**Kick-off: battery-operated walking puppy toy**

A consumer toy brand wants a puppy for its low-price shelf. It walks and barks when switched on, and small children will carry it by whatever they can grip. The brand sells it; we have it made under contract, 200,000 a year.

**What it must do**
- Walk a metre of hard indoor floor in under a minute, barking, with ears a child can lift.
- Run at 4.5 V on AA cells (IEC R6, up to 14.5 × 50.5 mm), drawing 1.6 W on average.
- Stand 180 mm tall, within 5 mm, and fit a carton 160 mm long and 135 mm wide inside, with loose parts at their widest.
- Weigh 350 g at most with cells; aim for 220 g.

**What it must survive**
- A 90 N pull on nose, ears, tail or any small part, with nothing coming off.
- A 230 N push from the cells on their cover in a drop.
- A child pressing up under one paw with 55 N.
- A child holding the legs while it runs.
- A cell put in backwards.

The cells must be reachable only with a tool, and opening their cover must leave no fastener loose. EN 71-1 and IEC 62115 apply.

**Cost and making**
The aim is 1.90 US dollars ex works, without cells. The maker is a toy moulder with hand assembly. Its tools open and shut in one straight line, without side slides. Its assemblers have screwdrivers and hand presses, and nobody will set or adjust a mechanism on the line.

# The design

## What walking asks of the drive

With cells the toy will weigh about 3 N. If all feet scrub at a friction of 0.4, they resist with 1.2 N. A foot moves about 13.5 mm per radian of the crank chosen below, so the crank needs 1.2 × 13.5 = 16 mN m, or about 19 with joint friction (an estimate).

A size 130 motor gives 0.5 mN m at 8,000 rpm. Through 81:1 at 60% that is 24 mN m at 99 rpm, or 1.65 turns a second.

The other loads come from hands and drops: 90 N pulls, 55 N under a paw, a held leg, and 230 N from the cells.

## Choices that fix the layout

| Question | Chosen | Rejected, and why |
|---|---|---|
| Legs | One motor, two cranks, links to the rear | A motor per side: a second motor and gear train, against the price |
| Reduction | Crown wheel and three spur stages | Worm: at 40% efficiency, 0.5 × 81 × 0.4 = 16 mN m, below 19 |
| Motor | Lengthwise | Crosswise: 36.7 mm over shaft and end boss, with 32.4 mm between the links |
| Cells | Three side by side, lengthwise, under the belly | Crosswise: the bay needs 55.6 mm, and the 56 mm body has 53.4 mm inside |
| Held leg | Slipping clutch and a resettable fuse | Fuse alone: the teeth carry the full stall torque until it trips |

The large head stands over the front legs, so the cells lie low and toward the rear.

## Four legs from one shaft

The cranks have a 2.5 mm throw and stand half a turn apart. Each front carrier rides on its crank pin, and a slot in its upper end slides on a post 12 mm above the shaft. It swings by asin(2.5/12) = 12° each way. The foot travels about 27 mm and lifts as it comes forward.

A 56 mm link takes the same crank to a 12 mm lever on the rear leg, which also swings about 12° each way. A rear hip needs about 1.5 N × 0.4 × 60 mm = 36 mN m. At rated torque one link can carry 24/2.5 = 9.6 N, which gives 115 mN m at the lever.

## Gears, and a clutch that lets go

The train is 8:24 on the crown wheel, then 10:30 three times. The module is 0.5, and 0.6 in the last stage, where torque is highest.

The last wheel is free on the shaft. A spring of about 12 N holds its three sloped dogs in the right crank's hub. Without friction they hold 12 × 0.70 × 3.15 mm = 26 mN m, just above the rated 24. With grease I expect slip near 45, against about 95 at motor stall.

The shaft's 4 mm hexagon holds the cranks half a turn apart. It would take them in six positions, so a nest in the hand press must set the right one; nothing is adjusted afterwards. Each crank grips hexagon and knurled tip over 7.8 mm. A 55 N push under a front paw acts 26 mm outboard and presses there with 6 × 55 × 26/(4 × 7.8²) = 35 MPa.

## Shells that need no side slides

The body parts near hip height, so its hip and tail openings run out to the seam and the complete drive drops in from above. The head parts into face and rear, which close round a neck post and under its two tabs. Windows beneath the tabs let the tool's steel reach up and form them. Where steel shuts on steel at the hips, tail and neck, the openings lean 3°.

The ears hang on 4.4 mm pins between the head shells and lift 20°. The tail is two cemented halves, with a stem screwed under the upper body.

## Materials and processes

| Pieces | Material | Process | What it asks of the shape |
|---|---|---|---|
| Body, head, door, legs, ears, eyes, nose, tail, caps, slider | ABS, coloured through | Injection moulding | Walls mostly 1.2–1.8 mm, draft, thin ribs |
| Gearbox halves | ABS | Injection moulding | Bosses and bearings along one draw |
| Gears, cranks, links, carriers | Acetal | Injection moulding | Flat parts with cored holes |
| Shaft, axle, gear pins | Cold-heading steel C10C | Cold heading | Round pins; on the shaft, a hexagon between round tips |
| Clutch spring | Spring steel | Coiling | Seats at both ends |
| Board | FR4 | Etched and soldered | Copper on one side |

Polypropylene would be cheaper for the shells, but the tail could not be cemented and printed pupils would hold poorly. Acetal suits the gears and joints because it slides well on steel and ABS. At 200,000 a year the tools spread thinly over the pieces, so detail moulded in costs less than added parts.

## Cells, switch and wires

Each plus contact lies 0.6 mm behind two lands 6.2 mm apart. A plus pip, 5.5 mm across at most, reaches it. A flat minus end, 7 mm at least, does not, so a reversed cell leaves the circuit open.

The door hooks in at the front and swings shut on one screw, which a washer keeps in the door. Four ribs stiffen it.

Motor, speaker, slide switch, contacts, plugs and screws are bought. The switch cuts everything. One resettable fuse guards the supply and another trips on a stalled motor. The three plugs differ in ways or pitch, so they cannot be swapped. Two fences keep the leads off the links.

## Assembly and service

1. Contacts, slider and board go into the lower body.
2. The right crank goes into the gearbox with its shaft. The gearbox is filled from the left, closed, and given the left crank, axle, links and carriers. It drops in and its lead is plugged in.
3. The head closes round the neck, the tail is screwed on, the speaker is plugged in and the body is screwed shut from below.
4. Legs, leg screws and caps follow, then cells and door.

Sixteen of the 27 screws are the same 2.3 × 10. Changing cells takes one screw. A hip cap that has been prised out is replaced.

## Check against the brief

| Target | Verdict |
|---|---|
| 180 mm tall | Met: about 180, dipping some 3 mm as it walks |
| Carton 160 × 135 mm | Met: 145 long, about 119 wide with ears lifted |
| 350 g limit, 220 g aim | Limit to be confirmed by weighing; aim missed. I estimate 275–300 g. I know no cheap way to save the 55–80 g: is up to 300 g acceptable to you? |
| A metre a minute | To be tested. If each turn of the crank gains only half a 27 mm stroke, 13 × 1.65 = 21 mm/s, or 47 s |
| 4.5 V, 1.6 W | To be tested: 0.3 A × 4.5 V + 0.25 W = 1.6 W, no margin. The speaker can draw 0.27 A × 4.5 V = 1.2 W during a bark, so the sound chip's pauses must keep its average to 0.25 W |
| 90 N pulls | To be tested. A lasting pull may start yield at the neck's root from 46 N and in the ear from 60 N; a single 90 N pull should yield only locally. Caps should hold about 100 N. The only lasting load is the toy's own 3 N, but 90 N is above both figures, so this stays open: the neck's root (now 2.2 mm walls on a 1.7 mm seat) and the ear's stalk must be thickened until their sums bear 90 N, before the tools are released |
| 230 N on the door | To be tested; local yield is likely at the ribs' ends. The door, now 2.2 mm thick, must first be made thicker there and worked out again; the test then shows whether it breaks or is thrown open |
| 55 N under a paw | Front to be tested. Rear not shown yet: 55 N acting 26 mm out on the 4 mm axle gives 32 × 55 × 26/(π × 4³) = 228 MPa, but at the sole's outer edge, about 32 mm out, it gives 280 MPa, close to the 300 or so at which drawn C10C yields. Either the supplier guarantees enough yield strength or the axle gets thicker. A 3 mm axle would reach 540 MPa and might take a set |
| Held legs | To be tested; run dry, the clutch may hold to 65 mN m |
| Reversed cell | Met: open circuit |
| Tool access, no loose fastener | Met: one screw, which stays in the door |
| EN 71-1, IEC 62115 | To be tested |
| 1.90 dollars | Not costed; that must be done before tools are ordered. One motor, tools without slides and shared screws serve it |

The neck is the weakest place, because I drew a slim post. Once it is thickened, load tests on the first mouldings start there.

I need your answer on the weight before the release for tooling, because lighter parts would need different moulds.

design.py (build123d, millimetres) builds the pieces and their assembly, and ends with product, the parts list, where each made piece names the folder of its shop programs. Its other words: bodies: what moves as one, the first standing still; joins: how the copies of a body hold; joints: a tree, each at 0 in the pose drawn; holds_by: the pair that keeps a setting, or hand, or load; flexible: thin and springy; stops: copies that meet at the end of a range; loops: pins that close a linkage; couples: gears, screws, belts and cables; cables: drawn only; order: each copy with the way it comes from, and how far; show: about six seconds of the product at work; along: threaded on before the wire is fixed; yearly: how many are made in a year; spec: the ratings, loads, sizes and flows of such a product; turn: leaves its place by turning; drives: what moves each axis; balances: it walks, flies, swims or balances. Part 1 of 3:

FILE: design.py
import functools
import math

from build123d import *

# The puppy looks along -y, and +x is its left side. Shells of head and body share this frame; y, z pairs lie in the side view.

WALL, RIB = 1.3, 1.2
DRAFT, LEAD_IN = 0.6, 0.3
SHUT, GATE_SINK = 3, 0.6  # the lean of openings in which the mould shuts steel on steel, and the room for a gate's scar
CORNER, ROOT = WALL / 2, 0.4  # radii inside the walls' corners and at the ribs' roots
LEAN = math.tan(math.radians(1))  # draft of the sculpted skins
OVERRUN = math.radians(108)  # from a skin's crest to its untrimmed edge
LIP, LIP_HIGH, LIP_PLAY = 1, 1.2, 0.15
SCREW, PILOT, CLEAR, WELL, BOSS, SCREW_SEAT, WASHER_HEAD = 2.3, 1.9, 2.6, 5, 4.8, 2.5, 7.4  # tapping screws and their holes


def both(stroke):
    """A stroke of relief on the left side and its twin on the right."""
    return stroke, (stroke[0], *((-x, *rest) for x, *rest in stroke[1:]))


# Body. Rows: y, half width, height and fullness of the back
SEAM, SEAT, SEAT_WALL, RUMP = 61, 91, 1.7, 88
SEAM_CAMBER = (2, -0.095, 0.00084)  # the seam rises toward the chest: its height over SEAM at y = 0, its slope and its bend
BODY = ((-28, 11, 8, 2.4, 11, 2.2), (-24.5, 22, 18.5, 2.4, 21.5, 2.4), (-16, 27, 30, 2.4, 25.7, 3.1), (-5, 28, 35.5, 2.6, 27.7, 4.4), (8, 28, 35.7, 2.7, 27.3, 5.2), (20, 28, 29.6, 2.8, 26.4, 5.5),
        (32, 28, 29.2, 2.9, 25.8, 5.5), (45, 28, 32.6, 3, 25.4, 5.5), (59, 28, 32.7, 3.1, 25.3, 5.5), (73, 28, 28.5, 3.1, 25.5, 5), (84, 23, 19, 2.8, 20, 4), (RUMP, 11, 9, 2.5, 9, 3))
BACK = tuple((y, 0, half, height, n) for y, half, height, n, _, _ in BODY)
BELLY = tuple((y, 0, half, depth, n) for y, half, _, _, depth, n in BODY)
RUFF_LOBES = ((0, -25.2, 79.8), (8.8, -23.8, 81.3), (16.2, -20.4, 83.2), (21, -14.2, 85.2), (22.4, -7, 87), (22.5, 0, 88))
RUFF = tuple(s for x, y, z in RUFF_LOBES for s in both((4, (x * 0.97, y + 0.5, z + 1.2, 5.8, 1), (x, y - 0.4, z - 1.2, 5.4, 1))))[1:]
BODY_SCREWS = tuple((side * x, y, z, deep) for x, y, z, deep in ((21.8, -15.5, 64, 9), (9.5, 76, 69, 12)) for side in (1, -1))  # x, y, joint, pilot's depth
MOUTH_WIDE, MOUTH_RISE, MOUTH_TOP, MOUTH_WAY = 5.2, 6, 52.4, -33  # the arch in which a front well opens through the flank, and the way it faces
NECK_X, NECK_Y, NECK_HIGH, NECK_WALL, NECK_ROOT, TAB_X, TAB_OUT, TAB_THICK, HEAD_FLOOR = 9, 6.5, 8.4, 2.2, 0.35, 7.4, 3.4, 3, 4.4
TAB_Z = SEAT + HEAD_FLOOR + 0.3
HOLD_X, HOLD_LONG = 7.8, 12  # the ribs that hold the gearbox down

# Head. Rows: z, half width, depth and fullness of the face
HEAD_SEAM, HEAD_GATE_X, GATE_POCKET_WIDE, GATE_POCKET_Y = 2, 13, 5, (-7, 14.5)
HEAD_LIP_GAPS = ((80, 103), (110, 126), (157, 190))  # the lip stops at neck, cheeks and crown
HEAD = ((89, 11, 13, 2.2, 7), (92, 22, 23.5, 2.4, 16), (98, 32, 34, 2.6, 23), (105, 37.3, 40.6, 2.7, 28), (112, 39, 42, 2.6, 31), (119, 39.5, 39.5, 2.4, 34), (125, 39, 33.5, 2.3, 36),
        (133, 38, 32.5, 2.3, 37), (143, 38, 31.5, 2.3, 37), (153, 36, 29.5, 2.2, 35), (163, 31, 24.5, 2.05, 30), (171, 23, 17, 2, 22), (175.5, 12, 9, 2.1, 11))
FACE = tuple((z, 0, half, depth, n) for z, half, depth, n, _ in HEAD)
SKULL = tuple((z, 0, half, depth, 2.2) for z, half, _, _, depth in HEAD)
CHEEKS = both((12, (34, -24, 120, 12, 0), (38, -11, 119, 12, 1.2), (39.5, HEAD_SEAM, 118, 12, 3))) + both((7, (36, -18, 120, 7, 0), (38.5, -8, 118.5, 7, 1.7), (39.5, HEAD_SEAM, 117.5, 7, 3.6)))
CROWN = ((8, (-6, HEAD_SEAM, 175, 16, 1.7), (4, HEAD_SEAM, 176, 18, 1.7), (13, HEAD_SEAM, 174, 15, 1.5)),
         (4, (-2, HEAD_SEAM, 176, 6, 4.2), (6, HEAD_SEAM, 176, 9, 5), (12, HEAD_SEAM, 174, 9, 2.7), (17, HEAD_SEAM, 172, 6, 1)))
FORELOCK = ((3.2, (2, -4, 175, 6, 1.4), (-6, -8, 173, 6.5, 2.1), (-13, -12, 170, 6.2, 2.6), (-16, -16, 164.8, 4.8, 2.6)),
            (3, (5, -6, 175, 7, 1.6), (1, -14, 171, 7.8, 2.4), (-3.8, -19.5, 166.5, 6.2, 2.9), (-5.3, -22.5, 162.8, 4.8, 2.8)),
            (2.6, (7.5, -11, 173, 3, 1.6), (9, -15.5, 170, 3, 2), (10, -18, 166.8, 4, 2.5)),
            (3, (9, -6, 174, 7, 1.6), (15, -9.5, 171.5, 7.8, 2), (18.5, -11.5, 168, 7.2, 2.3), (21, -13.5, 165, 5, 2.2)),
            (2.8, (13, -4, 174, 5, 1), (21, -5, 170, 4.5, 0.9), (26, -6, 165.6, 3.4, 0.5)))
# The locks run back into the crown without an undercut
FORELOCK_ROOTS = ((6, (-13.5, -11.5, 170, 6.5, 2.3), (-15.5, -7.5, 171.5, 7.5, 1.7), (-15, -4, 173, 6, 1)), (6, (19, -10, 168, 7.5, 2.1), (20, -6, 170, 7.5, 1.6), (19, -3, 171, 5, 1)),
                  (5, (-8, -5, 174, 6, 1.8), (-2, -5, 175, 6, 2), (4, -5, 175, 6, 2)))
FORELOCK_INSIDE = tuple((4, *((x, y, z, half - 1, height * 0.4) for x, y, z, half, height in marks[1:])) for _, *marks in FORELOCK[:2] + FORELOCK[3:4])
CROWN_INSIDE = ((8, (-6, HEAD_SEAM, 174, 14, 1.3), (4, HEAD_SEAM, 175, 16, 1.3), (10, HEAD_SEAM, 174, 12, 1.2)), (5, (0, HEAD_SEAM, 175, 5, 2.6), (6, HEAD_SEAM, 175, 7.5, 4), (11, HEAD_SEAM, 174, 6, 2.2)))
CHEEKS_INSIDE = both((11, (34, -24, 120, 11, 0), (38, -11, 119, 11, 1), (39.5, HEAD_SEAM, 118, 11, 2.7)))
MUZZLE = ((12, (0, -36, 123, 13, 2.2), (0, -40, 113, 20, 1.7), (0, -38, 106, 16, 0.8)),)
SMILE = ((0, 107.2), (7, 107.8), (13, 110.2), (17.8, 115))  # x, z
DIMPLE = ((15.4, 117.6), (17.2, 116.7), (18.8, 115.3), (20, 113.4))  # the crease at each corner of the mouth
SMILE_GROOVE, PHILTRUM_GROOVE, PHILTRUM_TOP = (1.2, 0.35), (0.8, 0.3), 116  # radius and depth
SMILE_RELIEF = ((2.8, *((x, -38, z, 2.8, -0.7) for x, z in [(-x, z) for x, z in SMILE[:0:-1]] + list(SMILE))),
                (2.4, (0, -40, SMILE[0][1], 2.4, -0.5), (0, -40, 111, 2.4, -0.4), (0, -40, PHILTRUM_TOP, 2.4, -0.2)),
                *both((2.4, (16, -36, 116.8, 2.4, -0.4), (18, -35, 115.8, 2.4, -0.8), (19.6, -34, 113.6, 2.4, -0.4))))
SMILE_INSIDE = tuple((3.5, *((x, y, z, 4, height - 0.25) for x, y, z, _, height in marks)) for _, *marks in SMILE_RELIEF)  # the wall follows the mouth and its grooves
EYE = ((17, 152.2), (23.3, 150.6), (28.6, 144), (30.8, 135.5), (30.6, 128.6), (27.2, 125.4), (21, 124.2), (14.6, 125.2), (8.8, 130), (6.6, 137.6), (7.6, 145.2), (11.4, 150.4))  # x, z
EYEBALL = both((15, (19, -27, 139, 16, 1.2), (20, -28, 135, 16, 1.2)))
EYE_BACK, EYE_FRONT, EYE_GAP, BRIDGE, BRIDGE_LOW = -14, -40, 0.15, 3, 113.5
NOSE = ((114, 0, 3.8, 10.5, 3), (117.5, 0, 5.8, 12.4, 3), (122.3, 0, 7.2, 12.6, 3), (125.6, 0, 4.2, 9, 3))
NOSE_BACK, NOSE_SCREW = -31.5, 120
EYE_SCREWS = ((0, 146, 9.5), *((side * 10.5, NOSE_SCREW, 17) for side in (1, -1)))  # x, z, pilot's depth
HEAD_SCREWS = tuple((side * x, y, z, deep) for x, y, z, deep in ((26, -6, 105, 15), (7, HEAD_SEAM, 165, 15)) for side in (1, -1))  # x, joint, z, pilot's depth
SPEAKER_D, SPEAKER_RIM, SPEAKER_Y, SPEAKER_Z, SPEAKER_SCREW_X = 27, 2, 30.5, 137, 16.2

# Ears. Rows: distance from the pin along the flap, middle, half width, height, fullness.
EAR = ((1.5, -0.2, 4, 3, 2.4), (5.5, 1, 6.5, 5.3, 2.4), (12.5, 3, 8.7, 7.2, 2.4), (20, 1, 13, 8, 2.4), (29, -2, 16, 7, 2.4), (38, -4, 16, 5.5, 2.4), (44, -3, 12, 4, 2.4), (47, -2, 6, 2.5, 2.4))
EAR_CAMBER = (9.6, 0.113, -0.0043)  # the rim's height at the pin, its slope and its bend
EAR_X, EAR_Y, EAR_Z, EAR_HANG, EAR_SWING = 18.5, 5, 165, 32, 20
STALK_WIDE, STALK_TOP, STALK_UNDER, STALK_EDGE = 9.5, 70, 61, 3  # its top and its underside stand at these angles to the flap
EAR_HUB, EAR_PIN, EAR_PIN_LONG, EAR_SLOT, STALK_GROOVE, EAR_RIB = 7, 4.4, 17, STALK_WIDE + 0.5, 3, 1.6
EAR_WALL, EAR_POCKET, EAR_BOSS_LONG = 1.8, 5.2, 26
SLOT_LOW, SLOT_HIGH = EAR_HANG - 90 + STALK_UNDER, EAR_HANG - 90 + STALK_TOP + EAR_SWING

# Legs. Rows: height over the hip, middle, half width, height over the rim, fullness.
FRONT_HIP, REAR_HIP = (1, 56), (58, SEAM)
LEG_RIM, THIGH_RIM = 27, 28.7
FRONT_SET = 6  # a front leg sits so many degrees forward on its carrier, and its sole lies flat as it pushes back
FRONT_LEG = ((-53.8, -2, 7, 9, 2.4), (-53.8, -1.6, 12.4, 17.5, 2.4), (-50.5, -0.8, 15, 21, 2.4), (-44.5, 0.6, 15, 21, 2.3), (-36, 1.8, 13, 19, 2.3), (-26, 1.7, 13, 18, 2.3),
             (-16, 1.7, 16, 18, 2.2), (-5, 1.5, 19, 19.7, 2.2), (5, 0.5, 19, 19.7, 2.2), (14, 0.6, 15, 16, 2.2), (20, -1, 7, 8, 2.3))
REAR_LEG = ((-60.5, 2.5, 7, 9, 2.5), (-60.5, 3, 12.4, 15.5, 2.5), (-57, 3.8, 15, 18.5, 2.5), (-49, 5, 14, 19, 2.5), (-40, 6, 12, 18, 2.5), (-30, 4, 13, 18, 2.4),
            (-18, 1, 16, 19, 2.4), (-7, 0, 19, 20, 2.4), (4, 1, 19, 20, 2.4), (12, 1, 14, 17, 2.4), (17, 1, 7, 9, 2.4))
FRONT_TOES = tuple((2.2, (x, y + 2, -44.5, 2, 0), (x, y, -48.5, 2.2, -0.7), (x, y + 1, -51.5, 2.2, -0.5)) for x, y in ((38, -12.4), (45, -7)))
REAR_TOES = tuple((2.2, (x, y + 1, -50, 2, 0), (x, y, -54, 2.2, -0.7), (x, y + 1, -57.5, 2.2, -0.5)) for x, y in ((36.5, -8), (43, -2.5)))
LEGS = {"front": (FRONT_LEG, FRONT_TOES, -22, (-37, -17), 1, FRONT_SET), "rear": (REAR_LEG, REAR_TOES, -27, (-42, -19), -1, 0)}  # rows, toes, step in the rim, ribs, side of the cap's notch, set
LEG_RIB_ROOT = 0.5  # radius at the cross ribs
CAP_D, CAP_FLOOR, CAP_GRIP, CAP_SKIRT, CAP_RISE = 14.6, 42.4, 1.8, 3.3, 1.3
CAP_ARM, CAP_HOOK, CAP_BARB, CAP_PLAY = 4, 37, 0.6, 0.15
KEY_D, KEY_FLATS, KEY_ROOT, KEY_END = 8, 6, 30.5, CAP_FLOOR - WALL

# Tail, fixed. Rows: z, middle, half length, half thickness
TAIL = ((55, 91.3, 2.4, 3.5, 2.2), (58, 92.6, 4.3, 6.5, 2.2), (65, 94.4, 5.8, 7, 2.2), (73, 94.5, 6, 7, 2.2), (80, 94, 6.5, 6.5, 2.2), (85, 92, 8, 6.5, 2.2), (89, 88.5, 11.5, 6.5, 2.2), (95.5, 86.5, 9.5, 6, 2.2),
        (100.5, 84, 4.5, 3.5, 2.2))
TAIL_STEM_WIDE, TAIL_STEM_HIGH, TAIL_STEM_Y, TAIL_SADDLE_Y, TAIL_LUG, TAIL_LUG_Y = 9, 9, 75.2, 76.3, 1.2, (83.4, 85)
TAIL_PINS, TAIL_SCREW_Y, TAIL_SEAT = ((94.3, 70), (85.5, 93)), 81, SEAM + TAIL_STEM_HIGH / 2
TAIL_WAIST = ((5, (0, 87, 83.5, 5, -0.7), (6, 89, 87, 5, -0.8), (6, 91, 91.5, 5, -0.8), (0, 93, 96, 5, -0.7)),)  # it sets off the round tip

# Drive: 8:24 on a crown wheel, then three stages of 10:30, 81:1 in all
MODULE, LAST_MODULE, MOTOR_TEETH, CROWN_TEETH, PINION, WHEEL, SHIFT, BACKLASH, MESH_PLAY = 0.5, 0.6, 8, 24, 10, 30, 0.35, 0.06, 0.05
THROW, GUIDE_RISE, LEVER, LINK, CRANK_ANGLE = 2.5, 12, 12, 56, 126
CASE_X, CASE_IN, CASE_LOW, CASE_REAR_LOW, CASE_TOP, CASE_FRONT = 10.3, 9, 44.6, 56.5, 85, -16.5
CROWN_X, SECOND_X, THIRD_X, OUTPUT_X = (-1.4, 2.9, 4.1), (-3.9, -1.2, 0.8), (-7.2, -3.7, -1.7), (-7.2, -4.7, -0.8)  # faces of each gear, from right to left
GEAR_PIN, GEAR_PIN_LONG, END_PLAY, AXLE, AXLE_LONG = 2, 18, 0.2, 4, 50
SHAFT, SHAFT_HEX, SHAFT_TIP, SHAFT_LONG = 4, 22, 3.6, 30  # a hexagon between two round tips
HUB, HUB_X, BEARING_X, DISC, PLATE, FRONT_PLATE, REAR_DISC = 8, -OUTPUT_X[0], 12.8, 3, 2, 4, 14
CRANK_PIN, CRANK_PIN_END, LEVER_PIN, GUIDE_POST, FRONT_HUB, RUN = 6.4, 28.5, 3.6, 4.6, 9.4, 0.2
DISC_X = BEARING_X + RUN
LINK_X = DISC_X + DISC + RUN
CARRIER_X = LINK_X + PLATE + RUN
GUIDE_END, GUIDE_WIDE = CARRIER_X + FRONT_PLATE + RUN, 11
DOG_HIGH, DOG_TIP, DOG_FLANK, DOGS, SLEEVE, SLEEVE_BORE = 0.6, 0.8, 55, 3, 7.4, 4.8
SPRING_D, SPRING_WIRE, SPRING_COILS, SPRING_FREE = 6.6, 0.7, 4, 12
CASE_SCREWS, CASE_DOWELS = ((-11.3, 50), (17, 80), (50.5, 61.4)), ((17, 59), (56, 76))
MOTOR_D, MOTOR_FLATS, MOTOR_LONG, MOTOR_NOSE, MOTOR_TAIL, MOTOR_SHAFT, MOTOR_SHAFT_OUT, MOTOR_PINION_LONG = 20.1, 15.1, 25, 6.15, 10, 2, 9.4, 4.7  # size 130

# Cell bay for three IEC R6 (AA) cells, board and switch
CELL_D, CELL_LONG, CELL_PITCH = 14.3, 50.3, 14.8
DOOR_Z, BAY_ROOF, BAY_X, BAY_FRONT, BAY_REAR, BAY_WALL = 36.8, 51.8, 22.3, 15, 70.6, 1.2
BAY_TOP, CELL_Z = BAY_ROOF + BAY_WALL, (DOOR_Z + BAY_ROOF) / 2
DOOR_THICK, DOOR_RIB, DOOR_RIB_HIGH, DOOR_TAB, DOOR_BOSS, DOOR_SWING = 2.2, 1.4, 3.4, 28, 7.6, 10
HOOK_X, HOOK_WIDE, HOOK_Y, HOOK_Z, HOOK_THICK, HOOK_LAP = 9.5, 13, 9.5, 37, 1.5, 2
DOOR_SCREW_Y, DOOR_SCREW_Z, DOOR_SCREW_LONG, DOOR_BOSS_TOP = 76, 37, 14, 39
WAIST, WAIST_LONG, WAIST_ROOM, RETAINER, RETAINER_THICK = 1.7, 8, 3.4, 4, 0.5
STRIP, CONTACT_WIDE, CONTACT_HIGH, CONTACT_CORNER, CONTACT_SLOT, STRAP, BARB, BARB_LONG = 0.3, 12, 12, 0.5, 0.6, 3, 0.2, 2.4
# IEC R6: the plus pip is 5.5 across at most and 1 high at least, the flat minus end 7 across at least. Only the pip gets between the lands to a button
LAND_HIGH, PLUS_GAP, MINUS_GAP, BUTTON, BUTTON_HIGH = 2, 6.2, 10, 4.5, 1.4
COIL_BASE, COIL_TIP, COIL_WIRE, COIL_FREE = 9, 4.5, 0.6, 8  # 1.4 N/mm: 4.6 to 6.4 N on cells of 49.2 to 50.5, and the lands stop a cell before the coil is solid
COIL_FITTED = BAY_REAR - BAY_FRONT - BUTTON_HIGH - CELL_LONG - STRIP
TAG_OFF, TAG_WIDE, TAG_LONG, TAG_HOLE = -2.3, 3, 5.6, 1.2
BOARD_X, BOARD_Y, BOARD_Z, BOARD_THICK, BOARD_CORNER, BOARD_SCREWS = (21.5, 24.6), (-6, 13.4), 42.6, 1, 1, ((16, -1), (-16, -1))  # half width and y, at the front and at the rear
BOARD_OUTLINE = tuple((side * x, y) for side in (1, -1) for x, y in ((BOARD_X[0], BOARD_Y[0]), (BOARD_X[1], 7), (BOARD_X[1], BOARD_Y[1]))[::side])
# JST sockets: ways, pitch, length, width, pins from the rear side, height, height with the plug in, hole. The cells' plug is too long for any socket but its own
PH3, PH2, ZH2 = (3, 2, 7.9, 4.5, 1.7, 6, 8, 0.75), (2, 2, 5.9, 4.5, 1.7, 6, 8, 0.75), (2, 1.5, 4.5, 3.5, 1.3, 4.5, 5.6, 0.7)
PLUG_GRIP, SOCKET_Y, SOCKETS = 0.06, 11.6, {"battery": (-14.7, PH3), "motor": (21.4, PH2), "speaker": (-22, ZH2)}
FENCE_X, FENCE_Y, FENCE_TOP = 19.6, (18, 42), 66
SWITCH_X, SWITCH_Y, SWITCH_SIZE, SWITCH_PEGS, SWITCH_PEG, KNOB, SWITCH_TRAVEL = 3, 5, (12, 4.4, 4.2), 8, 0.9, 1.5, 2
SLIDER_X, SLIDER_Y, SLIDER_SIZE, SLIDER_LOW, SLIDER_BED = SWITCH_X + SWITCH_TRAVEL / 2, -0.1, (5.4, 5), 33.4, 38.2
RECESS_X, RECESS_Y = (-3, 12), (-8, 4.1)


def polar(centre, length, angle):
    return centre[0] + length * math.cos(math.radians(angle)), centre[1] + length * math.sin(math.radians(angle))


def heading(a, b):
    return math.degrees(math.atan2(b[1] - a[1], b[0] - a[0]))


def lever_angle(pin):
    """Where the rear lever points when the front eye of its link lies at pin."""
    far = math.dist(pin, REAR_HIP)
    return heading(REAR_HIP, pin) % 360 - math.degrees(math.acos((far**2 + LEVER**2 - LINK**2) / (2 * far * LEVER)))


def meshed(centre, turn, teeth, other, other_teeth):
    """How the gear at other is turned to mesh with the one at centre."""
    line = heading(centre, other)
    return line + 180 + (180 - (turn - line) * teeth) / other_teeth


THIRD = polar(FRONT_HIP, LAST_MODULE * (PINION + WHEEL) / 2 + MESH_PLAY, 130)
SECOND = polar(THIRD, MODULE * (PINION + WHEEL) / 2 + MESH_PLAY, 55)
CROWN_WHEEL = polar(SECOND, MODULE * (PINION + WHEEL) / 2 + MESH_PLAY, 0)
MOTOR_Y, MOTOR_Z = CROWN_WHEEL[0] + 4.3 + MOTOR_SHAFT_OUT, CROWN_WHEEL[1]
GUIDE = (FRONT_HIP[0], FRONT_HIP[1] + GUIDE_RISE)
PIN = {1: polar(FRONT_HIP, THROW, CRANK_ANGLE), -1: polar(FRONT_HIP, THROW, CRANK_ANGLE + 180)}  # by side: 1 is the left
LEVER_MID = lever_angle(FRONT_HIP)
LEVER_END = {side: polar(REAR_HIP, LEVER, lever_angle(PIN[side])) for side in PIN}
FRONT_SWING = {side: heading(PIN[side], GUIDE) - 90 for side in PIN}
REAR_SWING = {side: lever_angle(PIN[side]) - LEVER_MID for side in PIN}
CASE = ((CASE_FRONT, CASE_LOW), (12.3, CASE_LOW), (12.3, BAY_TOP), (24, BAY_TOP), (31, CASE_REAR_LOW), (62.5, CASE_REAR_LOW), (62.5, 78), (52, CASE_TOP), (-8, CASE_TOP), (CASE_FRONT, 77))

# Parting planes; each one's z is the way its shell leaves the core.
UP, DOWN = Plane((0, 0, SEAM), (1, 0, 0), (0, 0, 1)), Plane((0, 0, SEAM), (-1, 0, 0), (0, 0, -1))
AHEAD, BEHIND = Plane((0, HEAD_SEAM, 0), (1, 0, 0), (0, -1, 0)), Plane((0, HEAD_SEAM, 0), (-1, 0, 0), (0, 1, 0))
OUTWARD, NOSE_PLANE = Plane.YZ.offset(LEG_RIM), Plane.XZ.offset(-NOSE_BACK)


def steered(rows, t):
    """The row at t (0 to 1) on the smooth curve that the rows steer. The first and the last row only lead in and out."""
    spans = len(rows) - 3
    k = min(int(t * spans), spans - 1)
    u = t * spans - k
    a, b, c, d = (1 - u) ** 3, 3 * u**3 - 6 * u * u + 4, -3 * u**3 + 3 * u * u + 3 * u + 1, u**3
    return [(a * p + b * q + c * r + d * s) / 6 for p, q, r, s in zip(*rows[k:k + 4])]


def spot(rows, t, angle):
    """The point (across, along, height) of a form, t along its rows and at an angle from its crest. Both ends close round, and all sides lean in by the draft."""
    tip = lambda row, k: (row[0], row[1], k * row[2], k * row[3], row[4])
    along, middle, half, height, n = steered((tip(rows[0], -1), tip(rows[0], 0), *rows, tip(rows[-1], 0), tip(rows[-1], -1)), t)
    full = (abs(math.sin(angle)) ** n + abs(math.cos(angle)) ** n) ** (-1 / n)
    across, up = half * full * math.sin(angle), height * full * math.cos(angle)
    centre, reach = (rows[-1][0] + rows[0][0]) / 2, (rows[-1][0] - rows[0][0]) / 2
    return middle + across * (1 - LEAN * up / max(r[2] for r in rows)), along - (along - centre) * LEAN * up / reach, up


def relief(strokes):
    """How far strokes raise a skin at a point. A stroke is the width of its soft edge, and its stations (x, y, z, half width, height)."""
    lead = lambda a, b: tuple(2 * p - q for p, q in zip(a, b))
    dabs = [(edge, marks, [steered((lead(*marks[:2]), *marks, lead(*marks[:-3:-1])), k / (12 * len(marks))) for k in range(12 * len(marks) + 1)]) for edge, *marks in strokes]

    def rise(point, normal):
        up, down = 0, 0
        for edge, marks, path in dabs:
            if any(math.dist(point, m[:3]) < m[3] + 5 for m in marks):
                for x, y, z, half, height in path:
                    dx, dy, dz = x - point[0], y - point[1], z - point[2]
                    aside = dx * dx + dy * dy + dz * dz - (dx * normal[0] + dy * normal[1] + dz * normal[2]) ** 2
                    if aside < half * half:
                        q = min((half - math.sqrt(abs(aside))) / edge, 1)
                        up, down = max(up, height * q * q * (3 - 2 * q)), min(down, height * q * q * (3 - 2 * q))
        return up + down

    return rise


def skin(rows, at, inset=0.0, strokes=(), fine=(48, 48), camber=(0, 0, 0)):
    """One smooth face lofted over a form, inset from it and with its relief. It runs on past the parting plane, at."""
    frame, rise, grid, ribs = list(zip(at.origin, at.x_dir, at.y_dir, at.z_dir)), relief(strokes), [], []
    for i in range(fine[0]):
        grid.append([])
        for j in range(fine[1]):
            u, v = 2 * i / (fine[0] - 1) - 1, 2 * j / (fine[1] - 1) - 1
            out = math.hypot(u, v)
            side, crest = math.sin(out * OVERRUN) / out, math.cos(out * OVERRUN)
            across, along, up = spot(rows, 0.5 + math.asin(v * side) / math.pi, math.atan2(u * side, crest))
            up += camber[0] + camber[1] * along + camber[2] * along**2
            grid[i].append([o + x * across + y * along + z * up for o, x, y, z in frame])
    for i, row in enumerate(grid):
        points = []
        for j, point in enumerate(row):
            a = [q - p for p, q in zip(grid[max(i - 1, 0)][j], grid[min(i + 1, fine[0] - 1)][j])]
            b = [q - p for p, q in zip(row[max(j - 1, 0)], row[min(j + 1, fine[1] - 1)])]
            normal = [a[k - 2] * b[k - 1] - a[k - 1] * b[k - 2] for k in range(3)]
            normal = [n / math.hypot(*normal) for n in normal]
            lift = rise(point, normal) - inset
            points.append(Vector(*(p + n * lift for p, n in zip(point, normal))))
        ribs.append(Wire([Edge.make_spline(points, parameters=list(range(fine[1])))]))
    return Shell.make_loft(ribs).face()


def under(face, stock):
    """The part of stock that lies under a skin."""
    return min(stock.split(face, Keep.ALL), key=lambda s: s.volume)


def dome(rows, at, inset=0.0, strokes=(), fine=(48, 48), past=0.0):
    """The solid between a form's skin and its parting plane, or a plane that lies past it."""
    return under(skin(rows, at, inset, strokes, fine), Solid.make_box(500, 500, 100, Plane(at.from_local_coords((-250, -250, -past)), at.x_dir, at.z_dir)))


def rim(rows, count=60):
    """Points round a form on its parting plane, anticlockwise."""
    return [spot(rows, k / count, math.pi / 2)[:2] for k in range(count)] + [spot(rows, 1 - k / count, -math.pi / 2)[:2] for k in range(count)]


def plug(points, at, *levels):
    """A solid through an anticlockwise outline at two levels, each (height over at, inset)."""
    wires = []
    for height, inset in levels:
        ways = [Vector(a[1] - b[1], b[0] - a[0]).normalized() for a, b in zip(points[-1:] + points[:-1], points[1:] + points[:1])]
        moved = [at.from_local_coords(Vector(*p, height) + way * inset) for p, way in zip(points, ways)]
        wires.append(Wire([Edge.make_spline(moved, periodic=True, parameters=list(range(len(points) + 1)))]))
    return Solid.make_loft(wires, ruled=True)


def peg(d, tip, root, draft=DRAFT):
    """A round boss or core pin, d across at its tip, that grows by the draft toward its root."""
    way = Vector(root) - Vector(tip)
    at = Plane(tip, z_dir=way)
    return Solid.make_cone(d / 2, d / 2 + way.length * math.tan(math.radians(draft)), way.length, at) if draft else Solid.make_cylinder(d / 2, way.length, at)


def bore(d, a, b):
    return peg(d, a, b, 0)


def lead_in(d, mouth, end):
    """The chamfer at the mouth of a hole."""
    return Solid.make_cone(d / 2 + LEAD_IN, d / 2 - LEAD_IN, 2 * LEAD_IN, Plane(mouth, z_dir=Vector(end) - Vector(mouth)))


def socket(d, mouth, end, draft=DRAFT):
    """A cored hole with a lead-in, d across at its end."""
    return peg(d, end, mouth, draft).fuse(lead_in(d + 2 * math.dist(mouth, end) * math.tan(math.radians(draft)), mouth, end))


def pilot(mouth, end):
    """The hole in which a tapping screw cuts its thread. It narrows by the draft."""
    return socket(PILOT - 2 * math.dist(mouth, end) * math.tan(math.radians(DRAFT)), mouth, end)


def block(x, y, z, root=None, draft=DRAFT):
    """A box over three spans. With root ("+Z", "-X", ...) it is a rib or pocket that grows by the draft toward that side."""
    spans = [sorted(span) for span in (x, y, z)]
    if not root:
        return Solid.make_box(*(hi - lo for lo, hi in spans), Plane([lo for lo, _ in spans]))
    k, wires = "XYZ".index(root[1]), []
    grow = (spans[k][1] - spans[k][0]) * math.tan(math.radians(draft))
    for level, by in zip(spans[k][::1 if root[0] == "+" else -1], (0, grow)):
        (a, b), (c, d) = spans[k - 2], spans[k - 1]
        corners = [(level, u, v) for u, v in ((a - by, c - by), (b + by, c - by), (b + by, d + by), (a - by, d + by))]
        wires.append(Wire.make_polygon([[p[(i - k) % 3] for i in range(3)] for p in corners]))
    return Solid.make_loft(wires, ruled=True)


def about(middle, size):
    return middle - size / 2, middle + size / 2


def notch(d, a, b, reach):
    """A round-bottomed notch on a level axis from a to b, open by reach up or down. Its sides lean apart toward the opening."""
    way, foot = Vector(b) - Vector(a), polar((0, 0), d / 2, 90 + SHUT)
    top = (abs(reach), foot[1] + (abs(reach) - foot[0]) * math.tan(math.radians(SHUT)))
    with BuildPart() as gap:
        with BuildSketch(Plane(a, (0, 0, reach), way)):
            with BuildLine():
                ThreePointArc(foot, (-d / 2, 0), (foot[0], -foot[1]))
                Polyline(foot, top, (top[0], -top[1]), (foot[0], -foot[1]))
            make_face()
        extrude(amount=way.length)
    return gap.part.solid()


def put(*solids):
    add(list(solids))


def cut(*solids):
    add(list(solids), mode=Mode.SUBTRACT)


def stand(*solids, radius=ROOT, where=lambda edge: True):
    """Stands ribs, bosses or walls in a shell's room, and rounds their roots."""
    cut(*solids)
    fillet(edges(Select.NEW).filter_by(where), radius)


def mirrored(part):
    with BuildPart() as twin:
        mirror(part, Plane.YZ)
    return twin.part


def over_camber(camber, lift, at=Plane.XY):
    """All that lies over a curved parting, lifted by so much."""
    height, slope, bend = camber
    front, rear = -70, 130
    with BuildPart() as stock:
        with BuildSketch(Plane(at.origin, at.y_dir, at.x_dir)):
            with BuildLine():
                curve = Bezier(*(((a + b) / 2, height + lift + slope * (a + b) / 2 + bend * a * b) for a, b in ((front, front), (front, rear), (rear, rear))))
                Polyline(curve @ 1, (rear, 80), (front, 80), curve @ 0)
            make_face()
        extrude(amount=70, both=True)
    return stock.part.solid()


# Body


def seam_side(at, lift=0.0):
    """All that lies on one side of the body's seam."""
    return over_camber([v * at.z_dir.Z for v in SEAM_CAMBER], lift, at)


def body_form(rows, at, inset=0.0, strokes=(), fine=(48, 48), past=0.0):
    return under(skin(rows, at, inset, strokes, fine, [v * at.z_dir.Z for v in SEAM_CAMBER]), seam_side(at, -past))


def body_openings(reach):
    # Where hips and tail pass the wall, open by reach toward the seam
    front = FRONT_HUB + 2 * THROW + 1.6
    hips = [hole for side in (1, -1) for hole in (notch(front, (side * 22, *FRONT_HIP), (side * 31, *FRONT_HIP), 10 if reach > 0 else -1),
                                                  notch(KEY_D + 1.4, (side * 22, *REAR_HIP), (side * 31, *REAR_HIP), reach))]
    floor = SEAM - math.copysign(TAIL_STEM_HIGH / 2 + 0.15, reach)
    return [*hips, block(about(0, TAIL_STEM_WIDE + 0.2), (TAIL_SADDLE_Y - 2, RUMP + 2), (floor, SEAM + reach), "+Z" if reach > 0 else "-Z", SHUT)]


def neck_windows():
    """The steel under the neck's two tabs comes up through these."""
    steel = block(about(0, 2 * TAB_X + 0.4), about(HEAD_SEAM, 2 * (NECK_Y + TAB_OUT) + 0.4), (SEAT - 3, TAB_Z), "-Z", SHUT)
    windows = steel.cut(block((-20, 20), about(HEAD_SEAM, 2 * NECK_Y - 0.1), (80, 100))).solids()
    return [window.fillet(NECK_ROOT, window.edges().group_by(Axis.Z)[-1].sort_by_distance((0, HEAD_SEAM, TAB_Z))[:1]) for window in windows]


def neck_bore():
    way = block(about(0, 2 * (NECK_X - NECK_WALL)), about(HEAD_SEAM, 2 * (NECK_Y - NECK_WALL)), (SEAT - 3, SEAT + NECK_HIGH + 0.1), "-Z")
    return way.fillet(NECK_WALL / 2, way.edges().group_by(Axis.Z)[1])


def over_seat(inset):
    return block((-40, 40), (-40, 31), (SEAT - inset, 120))


@functools.cache
def make_upper_body():
    with BuildPart() as room:
        add(body_form(BACK, UP, WALL, fine=(56, 80), past=2))
        add(plug(rim(BACK), UP, (-3, WALL + LIP_PLAY + LIP), (45, WALL + LIP_PLAY + LIP + 0.5)), mode=Mode.INTERSECT)
        # The head's seat, which keeps its wall under the gates' pocket
        stand(block((-40, 40), (-40, 30), (SEAT - SEAT_WALL, 120)), radius=WALL)
        cut(block((HOLD_X, HEAD_GATE_X + GATE_POCKET_WIDE / 2), GATE_POCKET_Y, (SEAT - SEAT_WALL - GATE_SINK, SEAT), "+Z", 60))
        # Ribs under the neck that hold the gearbox down by its flat top, and ribs from them to the shoulders
        stand(*(block(about(side * HOLD_X, RIB), about(HEAD_SEAM, HOLD_LONG), (CASE_TOP, 95), "+Z") for side in (1, -1)),
              *(block((side * HOLD_X, side * 30), about(y, RIB), (CASE_TOP + 0.5, 98), "+Z") for side in (1, -1) for y in about(HEAD_SEAM, 8)))
        stand(*(peg(BOSS, (x, y, z), (x, y, 100)) for x, y, z, _ in BODY_SCREWS), where=lambda edge: edge.bounding_box().max.Z > BODY_SCREWS[0][2] + 1)
        # The rib over the gearbox's rear, and the tail's inner saddle and screw boss
        stand(block((-9, 9), about(44, RIB), (CASE_TOP, 95), "+Z"))
        stand(block(about(0, TAIL_STEM_WIDE), about(TAIL_SADDLE_Y, WALL), (TAIL_SEAT, 92), "+Z"), peg(BOSS, (0, TAIL_SCREW_Y, TAIL_SEAT), (0, TAIL_SCREW_Y, 92)))
    with BuildPart() as lip:
        add(plug(rim(BACK), UP, (-3, WALL + LIP_PLAY), (7, WALL + LIP_PLAY)))
        add(seam_side(UP, -LIP_HIGH), mode=Mode.INTERSECT)
        cut(seam_side(UP, 0.5))
    with BuildPart() as shell:
        add(body_form(BACK, UP, 0, RUFF, (110, 150)))
        cut(over_seat(0))
        add(lip.part)
        cut(room.part)
        cut(*(bore(WELL + 2 * RIB + 0.5, (x, y, z), (x, y, z - 2)) for x, y, z, _ in BODY_SCREWS[:2]))
        # The head closes round this post and under its tabs
        add(block((-NECK_X, NECK_X), about(HEAD_SEAM, 2 * NECK_Y), (SEAT - 0.5, SEAT + NECK_HIGH), "-Z"))
        fillet(shell.edges(Select.NEW), NECK_ROOT)
        add(block((-TAB_X, TAB_X), about(HEAD_SEAM, 2 * (NECK_Y + TAB_OUT)), (TAB_Z - 0.5, TAB_Z + TAB_THICK)))
        cut(neck_bore(), *neck_windows(), *body_openings(-3))
        # The gate scars under the head slide into this pocket
        cut(block(about(HEAD_GATE_X, GATE_POCKET_WIDE), GATE_POCKET_Y, (SEAT - GATE_SINK, SEAT + 1), "+Z"))
        cut(*(pilot((x, y, z), (x, y, z + deep)) for x, y, z, deep in (*BODY_SCREWS, (0, TAIL_SCREW_Y, TAIL_SEAT, 11))))
    return shell.part


def bay(grow=0.0):
    return block((-BAY_X - grow, BAY_X + grow), (BAY_FRONT - grow, BAY_REAR + grow), (30, BAY_ROOF + grow), "-Z")


def bay_corners(solid, radius):
    """The cell bay with its roof and its corners rounded."""
    return solid.fillet(radius, solid.edges().filter_by_position(Axis.Z, DOOR_Z, SEAM))


def wells(grow=0.0):
    return [peg(WELL + 2 * grow, (x, y, z - SCREW_SEAT + grow), (x, y, 30)) for x, y, z, _ in BODY_SCREWS]


def well_mouths():
    """The flank ends over each front well in a land of 0.5, not in a feather edge."""
    with BuildPart() as mouth:
        with BuildSketch(Plane((*BODY_SCREWS[0][:2], MOUTH_TOP - MOUTH_RISE), (0, 0, 1), (*polar((0, 0), 1, MOUTH_WAY), 0))):
            with BuildLine():
                foot = polar((0, MOUTH_WIDE / 2), 8, 180 - DRAFT)
                arch = EllipticalCenterArc((0, 0), MOUTH_RISE, MOUTH_WIDE / 2, start_angle=-90, arc_size=180)
                Polyline(arch @ 1, foot, (foot[0], -foot[1]), arch @ 0)
            make_face()
        extrude(amount=WELL)
    return [mouth.part, mouth.part.mirror(Plane.YZ)]


def door_seat(grow=0.0):
    return block((-30, 30), (BAY_FRONT - BAY_WALL - 0.4 - grow, 90), (30, DOOR_Z + grow))


def door_pocket(grow=0.0):
    return block((-4.1 - grow, 4.1 + grow), (BAY_REAR + BAY_WALL + 0.2 - grow, 83), (30, DOOR_BOSS_TOP + grow))


def door_axis(high):
    """A point on the door's screw, so high over its head."""
    return 0, DOOR_SCREW_Y, DOOR_SCREW_Z + high


def slider_recess(grow=0.0):
    return block(*((low - grow, high + grow) for low, high in (RECESS_X, RECESS_Y)), (30, SLIDER_BED - WALL + grow))


def switch_guard(inset=0.0):
    with BuildPart() as guard:
        add(block((-9.4 + inset, -3.6 - inset), about(SLIDER_Y, 7 - 2 * inset), (SLIDER_LOW - 0.4 + inset, 40), "+Z"))
        fillet(guard.faces().sort_by(Axis.Z)[0].edges(), 1.5 - inset)
    return guard.part


BAY_END = {1: BAY_FRONT, -1: BAY_REAR}  # by end: 1 is the front
CELLS = ((-CELL_PITCH, 1), (0, -1), (CELL_PITCH, 1))  # x, and the end of the bay at which its plus pole lies


@functools.cache
def make_lower_body():
    with BuildPart() as room:
        add(body_form(BELLY, DOWN, WALL, fine=(64, 80), past=1))
        stand(bay_corners(bay(BAY_WALL), CORNER + BAY_WALL), radius=CORNER)
        cut(door_seat(WALL), door_pocket(2.1), slider_recess(WALL))
        stand(*(peg(WELL + 2 * RIB, (x, y, z), (x, y, 30)) for x, y, z, _ in BODY_SCREWS[:2]), where=lambda edge: edge.center().Z < SEAM)
        # The rear wells are tied to the bay by webs, and to the door's screw boss by the tail's inner saddle
        webs = [block(about(x, 6), (BAY_REAR + 0.5, y), (30, BAY_TOP - 0.5), "-Z") for x, y, z, _ in BODY_SCREWS[2:]]
        stand(*(peg(WELL + 2 * RIB, (x, y, z), (x, y, 30)) for x, y, z, _ in BODY_SCREWS[2:]), *webs, where=lambda edge: edge.bounding_box().size.Z > WELL + 1)
        stand(peg(BOSS + 0.8, door_axis(DOOR_SCREW_LONG + 2.2), door_axis(0)), block(about(0, 16), about(TAIL_SADDLE_Y, WALL), (35, SEAM), "-Z"))
        stand(*(peg(BOSS, (x, y, BOARD_Z), (x, y, 30)) for x, y in BOARD_SCREWS))
        # Flat seats for the door's hooks, and fences that keep the leads off the side links
        cut(*(block(about(side * HOOK_X, HOOK_WIDE + 0.2), (HOOK_Y - HOOK_LAP - 0.6, HOOK_Y + 1), (30, HOOK_Z - 0.05)) for side in (1, -1)))
        stand(*(block(about(side * FENCE_X, 1.1), FENCE_Y, (BAY_ROOF, FENCE_TOP), "-Z") for side in (1, -1)), where=lambda edge: edge.center().Z < BAY_TOP + 1)
        # Cradles and front stop of the gearbox, and stops of the rear carriers
        for y, bed, foot in ((-11, CASE_LOW, 30), (38, CASE_REAR_LOW, BAY_ROOF)):
            stand(block((-12.3, 12.3), about(y, RIB), (foot, bed + 2.7), "-Z") - block((-CASE_X - 0.12, CASE_X + 0.12), about(y, 3), (bed, bed + 4)))
        stand(block(about(0, RIB), (-32, CASE_FRONT - 0.15), (30, 51), "-Z"))
        for side in (1, -1):
            x = side * (CARRIER_X + PLATE + 0.95)
            stop = block(about(x, RIB), about(REAR_HIP[0], REAR_DISC), (BAY_ROOF, SEAM), "-Z") - notch(KEY_D + 1, (x - 2, *REAR_HIP), (x + 2, *REAR_HIP), 2)
            stand(stop, *(block((x, side * 30), about(y, RIB), (35, SEAM - 2.4), "-Z") for y in about(REAR_HIP[0], KEY_D + 3.4)))
    with BuildPart() as pocket:
        add(bay_corners(block((-BAY_X, BAY_X), (BAY_FRONT + LAND_HIGH, BAY_REAR - LAND_HIGH), (30, BAY_ROOF), "-Z"), CORNER))
        # Each contact slides up behind the lands, and only its button or its coil shows between them
        top = CELL_Z + CONTACT_HIGH / 2
        for end, y in BAY_END.items():
            for x, plus in CELLS:
                add(block(about(x, CONTACT_WIDE + 1), (y, y + end * STRIP), (30, top), "-Z") & block(about(x, CONTACT_WIDE - 0.06), (0, 80), (0, 60)))
                add(block(about(x, CONTACT_WIDE - 1.6), (y + end * 0.2, y + end * CONTACT_SLOT), (30, top), "-Z"))
                add(block(about(x, PLUS_GAP if plus == end else MINUS_GAP), (y + end * 0.3, y + end * 3), (30, top), "-Z"))
            # The land between a bridge's two plates is tied to the wall above their strap, and ends just below it
            bridge = about(-end * CELL_PITCH / 2, CELL_PITCH)
            add(block(bridge, (y, y + end * CONTACT_SLOT), (30, CELL_Z + STRAP / 2 + 0.1), "-Z"))
            add(block(bridge, (y + end * 0.3, y + end * 3), (30, CELL_Z - STRAP / 2 - 0.5), "-Z"))
            add(block(about(end * (CELL_PITCH + TAG_OFF), TAG_WIDE + 0.4), (y, y + end * 0.8), (top - 0.5, BAY_TOP + 0.1)))
    with BuildPart() as shell:
        add(body_form(BELLY, DOWN, fine=(72, 96)))
        put(block(about(0, 2 * (BAY_X + BAY_WALL)), (BAY_FRONT - BAY_WALL, BAY_REAR + BAY_WALL), (DOOR_Z - 1, 45), "+Z"), switch_guard())
        cut(door_seat())
        cut(room.part)
        put(*(peg(WELL + 2 * RIB, (x, y, z), (x, y, SEAM - 2)) for x, y, z, _ in BODY_SCREWS[2:]))
        cut(pocket.part, door_pocket(), slider_recess(), switch_guard(1.1), *wells(), *well_mouths(), *body_openings(3))
        cut(block(about(SWITCH_X, SLIDER_SIZE[0] + SWITCH_TRAVEL + 0.7), about(SLIDER_Y, SLIDER_SIZE[1] + 0.3), (30, 40)))
        cut(*(block(about(side * HOOK_X, HOOK_WIDE + 0.4), (HOOK_Y - 0.15, BAY_FRONT - BAY_WALL - 0.1), (30, HOOK_Z + HOOK_THICK)) for side in (1, -1)))
        cut(*(bore(CLEAR, (x, y, z), (x, y, z - 3)) for x, y, z, _ in BODY_SCREWS))
        # The door's screw, once undone, draws its thread back into this plain hole
        cut(socket(WAIST_ROOM, door_axis(DOOR_BOSS_TOP - DOOR_SCREW_Z), door_axis(WAIST_LONG + 0.3)), pilot(door_axis(WAIST_LONG + 0.3), door_axis(DOOR_SCREW_LONG + 1)))
        cut(*(pilot((x, y, BOARD_Z), (x, y, BOARD_Z - 5.2)) for x, y in BOARD_SCREWS))
    return shell.part


def make_battery_door():
    # Two hooks go in aslant over the belly's floor, and the door swings shut about them. One screw holds the rear
    low, rear, tip = DOOR_Z - DOOR_THICK, BAY_REAR + BAY_WALL, DOOR_SCREW_Y + DOOR_BOSS / 2 + 0.8
    with BuildPart() as door:
        with BuildSketch(Plane.XY.offset(low)) as plan:
            with Locations((0, (BAY_FRONT + BAY_REAR) / 2)):
                RectangleRounded(2 * (BAY_X + BAY_WALL), BAY_REAR - BAY_FRONT + 2 * BAY_WALL, 1)
            Polygon((-DOOR_TAB / 2, rear), (DOOR_TAB / 2, rear), (DOOR_BOSS / 2, tip), (-DOOR_BOSS / 2, tip), align=None)
            fillet(plan.vertices().filter_by(lambda v: abs(v.X) < DOOR_TAB / 2 + 1), 4)
        extrude(amount=DOOR_THICK)
        fillet(door.faces().sort_by(Axis.Z)[0].edges(), 0.8)
        # A washer in the boss keeps the screw in the door, and lets it draw back by the length of its thread
        top = (0, DOOR_SCREW_Y, DOOR_BOSS_TOP)
        add(bore(DOOR_BOSS, (0, DOOR_SCREW_Y, DOOR_Z), top))
        cut(bore(WELL, door_axis(-3), door_axis(0)), bore(CLEAR, door_axis(0), top), bore(RETAINER - 0.04, (0, DOOR_SCREW_Y, DOOR_BOSS_TOP - RETAINER_THICK), top))
        back, crown, toe = HOOK_Y + HOOK_THICK, HOOK_Z + HOOK_THICK, HOOK_Y - HOOK_LAP
        for side in (1, -1):
            with BuildSketch(Plane.YZ.offset(side * HOOK_X)):
                Polygon((HOOK_Y + 0.4, low), (BAY_FRONT, low), (BAY_FRONT, DOOR_Z), (back, DOOR_Z), (back, crown), (toe, crown), (toe, HOOK_Z + LEAD_IN), (toe + 0.5, HOOK_Z), (HOOK_Y, HOOK_Z), align=None)
            extrude(amount=HOOK_WIDE / 2, both=True)
        # Four ribs beside the cells run from land to land, and stiffen it against the cells' 230 N in a drop
        span = (BAY_FRONT + LAND_HIGH + 0.4, BAY_REAR - LAND_HIGH - 0.4)
        put(*(block(about(side * x, wide), span, (DOOR_Z, DOOR_Z + DOOR_RIB_HIGH), "-Z") for side in (1, -1) for x, wide in ((CELL_PITCH / 2, DOOR_RIB), (BAY_X - 0.8, RIB))))
    return door.part

def make_switch_slider():
    long, wide = SLIDER_SIZE
    with BuildPart() as slider:
        with BuildSketch(Plane.XY.offset(SLIDER_BED)):
            with Locations((0, -0.6)):
                RectangleRounded(long + 2 * SWITCH_TRAVEL + 2.2, wide + 1.2, 0.5)
        extrude(amount=1)
        with BuildSketch(Plane.XY.offset(SLIDER_BED)):
            Rectangle(long, wide)
        extrude(amount=SLIDER_LOW - SLIDER_BED, taper=DRAFT)
        with BuildSketch(Plane.XY.offset(SLIDER_BED + 1)):
            Rectangle(long, wide)
        extrude(amount=BOARD_Z - SLIDER_BED - 1.2, taper=DRAFT)
        cut(block(about(0, long - 2.4), about(0, wide - 2.4), (SLIDER_LOW + 1.4, BOARD_Z), "+Z"))
        cut(block(about(0, KNOB + 0.2), (0, wide), (BOARD_Z - (SWITCH_SIZE[2] + KNOB) / 2 - 0.3, BOARD_Z)))
        with BuildSketch(Plane.XZ):
            with Locations((0, SLIDER_LOW)), GridLocations(1.1, 0, 4, 1):
                Rectangle(0.6, 0.6, rotation=45)
        extrude(amount=wide, both=True, mode=Mode.SUBTRACT)
    return slider.part


# Head


def face_form(inset=0.0, past=0.0):
    return dome(FACE, AHEAD, inset, CHEEKS + CROWN + FORELOCK + FORELOCK_ROOTS + MUZZLE + SMILE_RELIEF, (150, 150), past)


def skull_form(inset=0.0, past=0.0):
    return dome(SKULL, BEHIND, inset, CHEEKS + CROWN, (96, 96), past)


def under_head(at, inset):
    """What lies below the head's flat floor, which has draft."""
    with BuildPart() as wedge:
        with BuildSketch(Plane.YZ):
            ends = [(HEAD_SEAM + at.z_dir.Y * far, SEAT + inset + far * math.tan(math.radians(DRAFT))) for far in (-10, 50)]
            Polygon(*sorted(ends), *((y, 70) for y, _ in sorted(ends, reverse=True)), align=None)
        extrude(amount=50, both=True)
    return wedge.part


def ear_slot(start, half):
    """The corners of the gap between an ear's two stops, from so far beyond its pin."""
    below, above = polar((EAR_X, EAR_Z), half, SLOT_LOW - 90), polar((EAR_X, EAR_Z), half, SLOT_HIGH + 90)
    return polar(below, start, SLOT_LOW), polar(below, 15, SLOT_LOW), polar(above, 12, SLOT_HIGH), polar(above, start, SLOT_HIGH)


def head_openings(at, grow=0.0):
    """The neck's notch, and the slots whose two faces stop each ear."""
    way = at.z_dir.Y
    end, half = EAR_Y + way * EAR_SLOT / 2, EAR_HUB / 2 + 0.01 + grow
    with BuildPart() as slot:
        with BuildSketch(Plane.XZ.offset(-end)):
            Polygon(*ear_slot(0, half), align=None)
        extrude(amount=way * EAR_SLOT, taper=-DRAFT)
        add(peg(2 * half + 0.3, (EAR_X, end, EAR_Z), (EAR_X, end - way * EAR_SLOT, EAR_Z)))
    notch = lambda play, z, lean: block(about(0, 2 * (NECK_X + play)), (HEAD_SEAM + way * (NECK_Y + play), HEAD_SEAM - way * 2), z, "-Y" if way > 0 else "+Y", lean)
    # The notch fits the post. A relief at its foot clears the post's root, and leans for the mould
    neck = notch(0.22, (SEAT + 0.2, SEAT + HEAD_FLOOR + 1.5), DRAFT).fuse(notch(NECK_ROOT + 0.1, (SEAT - 0.1, SEAT + NECK_ROOT + 0.1), SHUT))
    return [slot.part, slot.part.mirror(Plane.YZ), neck]


def ear_bosses(way):
    """The walls round an ear's slot and the socket of its pin. The socket and a pocket beside it are cored out to the skin"""
    pin, end = (EAR_X, EAR_Z), EAR_Y + way * EAR_SLOT / 2
    with BuildPart() as boss:
        with BuildSketch(Plane.XZ.offset(-HEAD_SEAM)):
            Polygon(pin, polar(pin, 11, SLOT_LOW), polar(pin, 6, SLOT_HIGH), align=None)
            offset(amount=EAR_HUB / 2 + EAR_WALL)
        extrude(amount=-way * EAR_BOSS_LONG, taper=-1)
        with BuildSketch(Plane.XZ.offset(-end)):
            Polygon(*ear_slot(EAR_POCKET, EAR_HUB / 2 - 0.2), align=None)
        extrude(amount=-way * EAR_BOSS_LONG, taper=1, mode=Mode.SUBTRACT)
        cut(socket(EAR_PIN + RUN - 2 * (EAR_BOSS_LONG - 3) * math.tan(math.radians(DRAFT)), (EAR_X, end, EAR_Z), (EAR_X, end + way * EAR_BOSS_LONG, EAR_Z)))
    return [boss.part, boss.part.mirror(Plane.YZ)]


def floor_haunches(way):
    # They thicken the wall where the head bears on the shoulders
    with BuildPart() as haunch:
        with BuildSketch(Plane.XZ.offset(-HEAD_SEAM)):
            foot = (15, SEAT + HEAD_FLOOR - 1.5)
            Polygon(foot, (foot[0], SEAT - 3), (45, SEAT - 3), polar(foot, 33, 24), align=None)
        extrude(amount=-way * 40, taper=-DRAFT)
    return [haunch.part, haunch.part.mirror(Plane.YZ)]


def eye_plugs(inset, back=0):
    left = plug(list(EYE[::-1]), Plane.XZ, (-EYE_BACK - back, inset - 0.2), (-EYE_FRONT, inset + 0.1))
    return [left, left.mirror(Plane.YZ)]


def nose_form(inset, past=0):
    return dome(NOSE, NOSE_PLANE, inset, fine=(36, 36), past=past)


def nose_hole(grow=0.0):
    """It follows the nose, which comes through it from inside."""
    return nose_form(-EYE_GAP - grow, 1.5)


def groove(face, marks, radius, deep):
    """A round tool along a line on the face, through marks (x, z). It runs out at both ends."""
    hits = [min(face.find_intersection_points(Axis((x, -80, z), (0, 1, 0))), key=lambda hit: hit[0].Y) for x, z in marks]
    depths = (-0.1, *[deep] * (len(hits) - 2), -0.1)
    path = Edge.make_spline([point + normal * math.copysign(radius - depth, -normal.Y) for (point, normal), depth in zip(hits, depths)])
    return Solid.sweep(Face(Wire.make_circle(radius, Plane(path @ 0, z_dir=path % 0))), path)


@functools.cache
def make_face_shell():
    with BuildPart() as room:
        add(dome(FACE, AHEAD, WALL + 0.1, MUZZLE + SMILE_INSIDE + FORELOCK_INSIDE + CROWN_INSIDE + CHEEKS_INSIDE, (72, 72), past=1))
        cut(under_head(AHEAD, HEAD_FLOOR), *floor_haunches(-1), *ear_bosses(-1))
        cut(*(peg(BOSS, (x, y, z), (x, -45, z)) for x, y, z, _ in HEAD_SCREWS), *(peg(BOSS, (x, EYE_BACK - BRIDGE, z), (x, -45, z)) for x, z, _ in EYE_SCREWS))
    with BuildPart() as shell:
        form = face_form()
        face = form.faces().sort_by(SortBy.AREA)[-1]
        add(form)
        cut(groove(face, [(-x, z) for x, z in SMILE[:0:-1]] + list(SMILE), *SMILE_GROOVE))
        cut(groove(face, [(0, z) for z in (SMILE[0][1] + 0.4, SMILE[0][1] + 2.4, PHILTRUM_TOP - 3, PHILTRUM_TOP)], *PHILTRUM_GROOVE))
        cut(*(groove(face, [(side * x, z) for x, z in DIMPLE], *PHILTRUM_GROOVE) for side in (1, -1)))
        cut(under_head(AHEAD, 0), room.part, *eye_plugs(-EYE_GAP), nose_hole(), *head_openings(AHEAD))
        cut(*(pilot((x, y, z), (x, y - deep, z)) for x, y, z, deep in HEAD_SCREWS), *(pilot((x, EYE_BACK - BRIDGE, z), (x, EYE_BACK - BRIDGE - deep, z)) for x, z, deep in EYE_SCREWS))
    return shell.part


def head_wells(grow=0.0):
    return [peg(WELL + 2 * grow, (x, y + SCREW_SEAT - grow, z), (x, 45, z)) for x, y, z, _ in HEAD_SCREWS]


@functools.cache
def make_rear_head_shell():
    axis = lambda y, x=0: (x, y, SPEAKER_Z)
    lip_gaps = [block((-50, 50), (-2, 44), span, "-Y") for span in HEAD_LIP_GAPS]
    with BuildPart() as room:
        add(dome(SKULL, BEHIND, WALL, CROWN_INSIDE + CHEEKS_INSIDE, (72, 72), past=2))
        add(plug(rim(SKULL), BEHIND, (-3, WALL + 0.1 + LIP_PLAY + LIP), (45, WALL + 0.1 + LIP_PLAY + LIP + 0.8)).fuse(*lip_gaps), mode=Mode.INTERSECT)
        cut(under_head(BEHIND, HEAD_FLOOR), *floor_haunches(1), *ear_bosses(1), *(peg(WELL + 2 * RIB, (x, y, z), (x, 45, z)) for x, y, z, _ in HEAD_SCREWS))
        # Seat of the speaker, with a chamfer at its root and webs to its two bosses
        seat = peg(SPEAKER_D + 2.2, axis(SPEAKER_Y - 1.5), axis(45), 2).fuse(peg(SPEAKER_D + 1.6, axis(SPEAKER_Y + 3.4), axis(SPEAKER_Y + 7), 45),
                                                                         block(about(0, 2 * SPEAKER_SCREW_X), about(SPEAKER_Y + 5, 12), about(SPEAKER_Z, BOSS - 0.2), "+Y"))
        cut(seat - peg(SPEAKER_D - 2.4, axis(46), axis(26), 2))
        cut(*(peg(BOSS, axis(SPEAKER_Y - SPEAKER_RIM, side * SPEAKER_SCREW_X), axis(45, side * SPEAKER_SCREW_X)) for side in (1, -1)))
    with BuildPart() as lip:
        add(plug(rim(SKULL), BEHIND, (-LIP_HIGH, WALL + 0.1 + LIP_PLAY), (0.5, WALL + 0.1 + LIP_PLAY)))
        cut(*lip_gaps)
    with BuildPart() as shell:
        put(skull_form(), lip.part)
        cut(under_head(BEHIND, 0), room.part)
        put(*(peg(WELL + 2 * RIB, (x, y, z), (x, HEAD_SEAM, z)) for x, y, z, _ in HEAD_SCREWS if y < HEAD_SEAM))
        cut(*head_wells(), *head_openings(BEHIND), *(bore(CLEAR, (x, y, z), (x, y + 3, z)) for x, y, z, _ in HEAD_SCREWS))
        cut(bore(SPEAKER_D + 0.2, axis(SPEAKER_Y), axis(25)), *(pilot(axis(SPEAKER_Y - SPEAKER_RIM, side * SPEAKER_SCREW_X), axis(34.2, side * SPEAKER_SCREW_X)) for side in (1, -1)))
        # Sound holes
        with BuildSketch(Plane(axis(33), (1, 0, 0), (0, 1, 0))):
            Circle(0.9)
            for radius, count in ((4.2, 6), (8.4, 12)):
                with PolarLocations(radius, count):
                    Circle(0.9)
        extrude(amount=10, mode=Mode.SUBTRACT)
    return shell.part


def eye_forms(inset, back=0):
    ball = dome(FACE, AHEAD, inset, MUZZLE + EYEBALL, (72, 72))
    return [ball & outline for outline in eye_plugs(inset, back)]


@functools.cache
def make_eyes():
    # The pupils are pad-printed. Both eyes stand on one bridge, which also carries the nose
    with BuildPart() as eyes:
        with BuildSketch(Plane.XZ.offset(-EYE_BACK)):
            with Locations((0, BRIDGE_LOW)):
                RectangleRounded(30, 36, 2, align=(Align.CENTER, Align.MIN))
            with Locations((0, NOSE_SCREW), *((x, z) for x, z, _ in EYE_SCREWS)):
                Circle(CLEAR / 2, mode=Mode.SUBTRACT)
        extrude(amount=BRIDGE)
        put(*eye_forms(0))
        fillet(eyes.edges(Select.NEW).filter_by_position(Axis.Y, EYE_BACK - BRIDGE - 0.01, EYE_BACK - BRIDGE + 0.01), CORNER)
        cut(*(hollow.solid().fillet(CORNER, hollow.faces().sort_by(Axis.Y)[0].edges()) for hollow in eye_forms(WALL, 1)))
    return eyes.part


def make_nose():
    with BuildPart() as nose:
        add(nose_form(0))
        stem = peg(BOSS - 0.6, (0, EYE_BACK - BRIDGE, NOSE_SCREW), (0, -43.3, NOSE_SCREW))
        cut(nose_form(RIB, 0.3))
        add(stem)
        cut(pilot((0, EYE_BACK - BRIDGE, NOSE_SCREW), (0, -31, NOSE_SCREW)))
    return nose.part


def ear_form(inset, lift):
    return under(skin(EAR, Plane.XY, inset, fine=(44, 60), camber=EAR_CAMBER), over_camber(EAR_CAMBER, lift))


def stalk_groove():
    """It cores the stalk from below, and runs on between the flap's two ribs"""
    with BuildPart() as groove:
        with BuildSketch(Plane.YZ):
            Polygon((1.7, -6), (34, -6), (34, 22), (12, 22), (8, 13.4), (4, 11.5), (2, 8), align=None)
        extrude(amount=STALK_GROOVE, both=True)
        add(block(about(0, STALK_GROOVE), (0, 40), (-7, 18), "-Z"), mode=Mode.INTERSECT)
    return groove.part


def over_pin():
    """Here the ear's parting runs along the pin's axis, and the stalk narrows upward from it."""
    with BuildPart() as zone:
        with BuildSketch(Plane.YZ):
            foot = (EAR_PIN / 2 + 0.1, 0)
            Polygon((-60, 0), foot, polar(foot, 60, 90 - SHUT), (-60, 60), align=None)
        extrude(amount=60, both=True)
    return zone.part
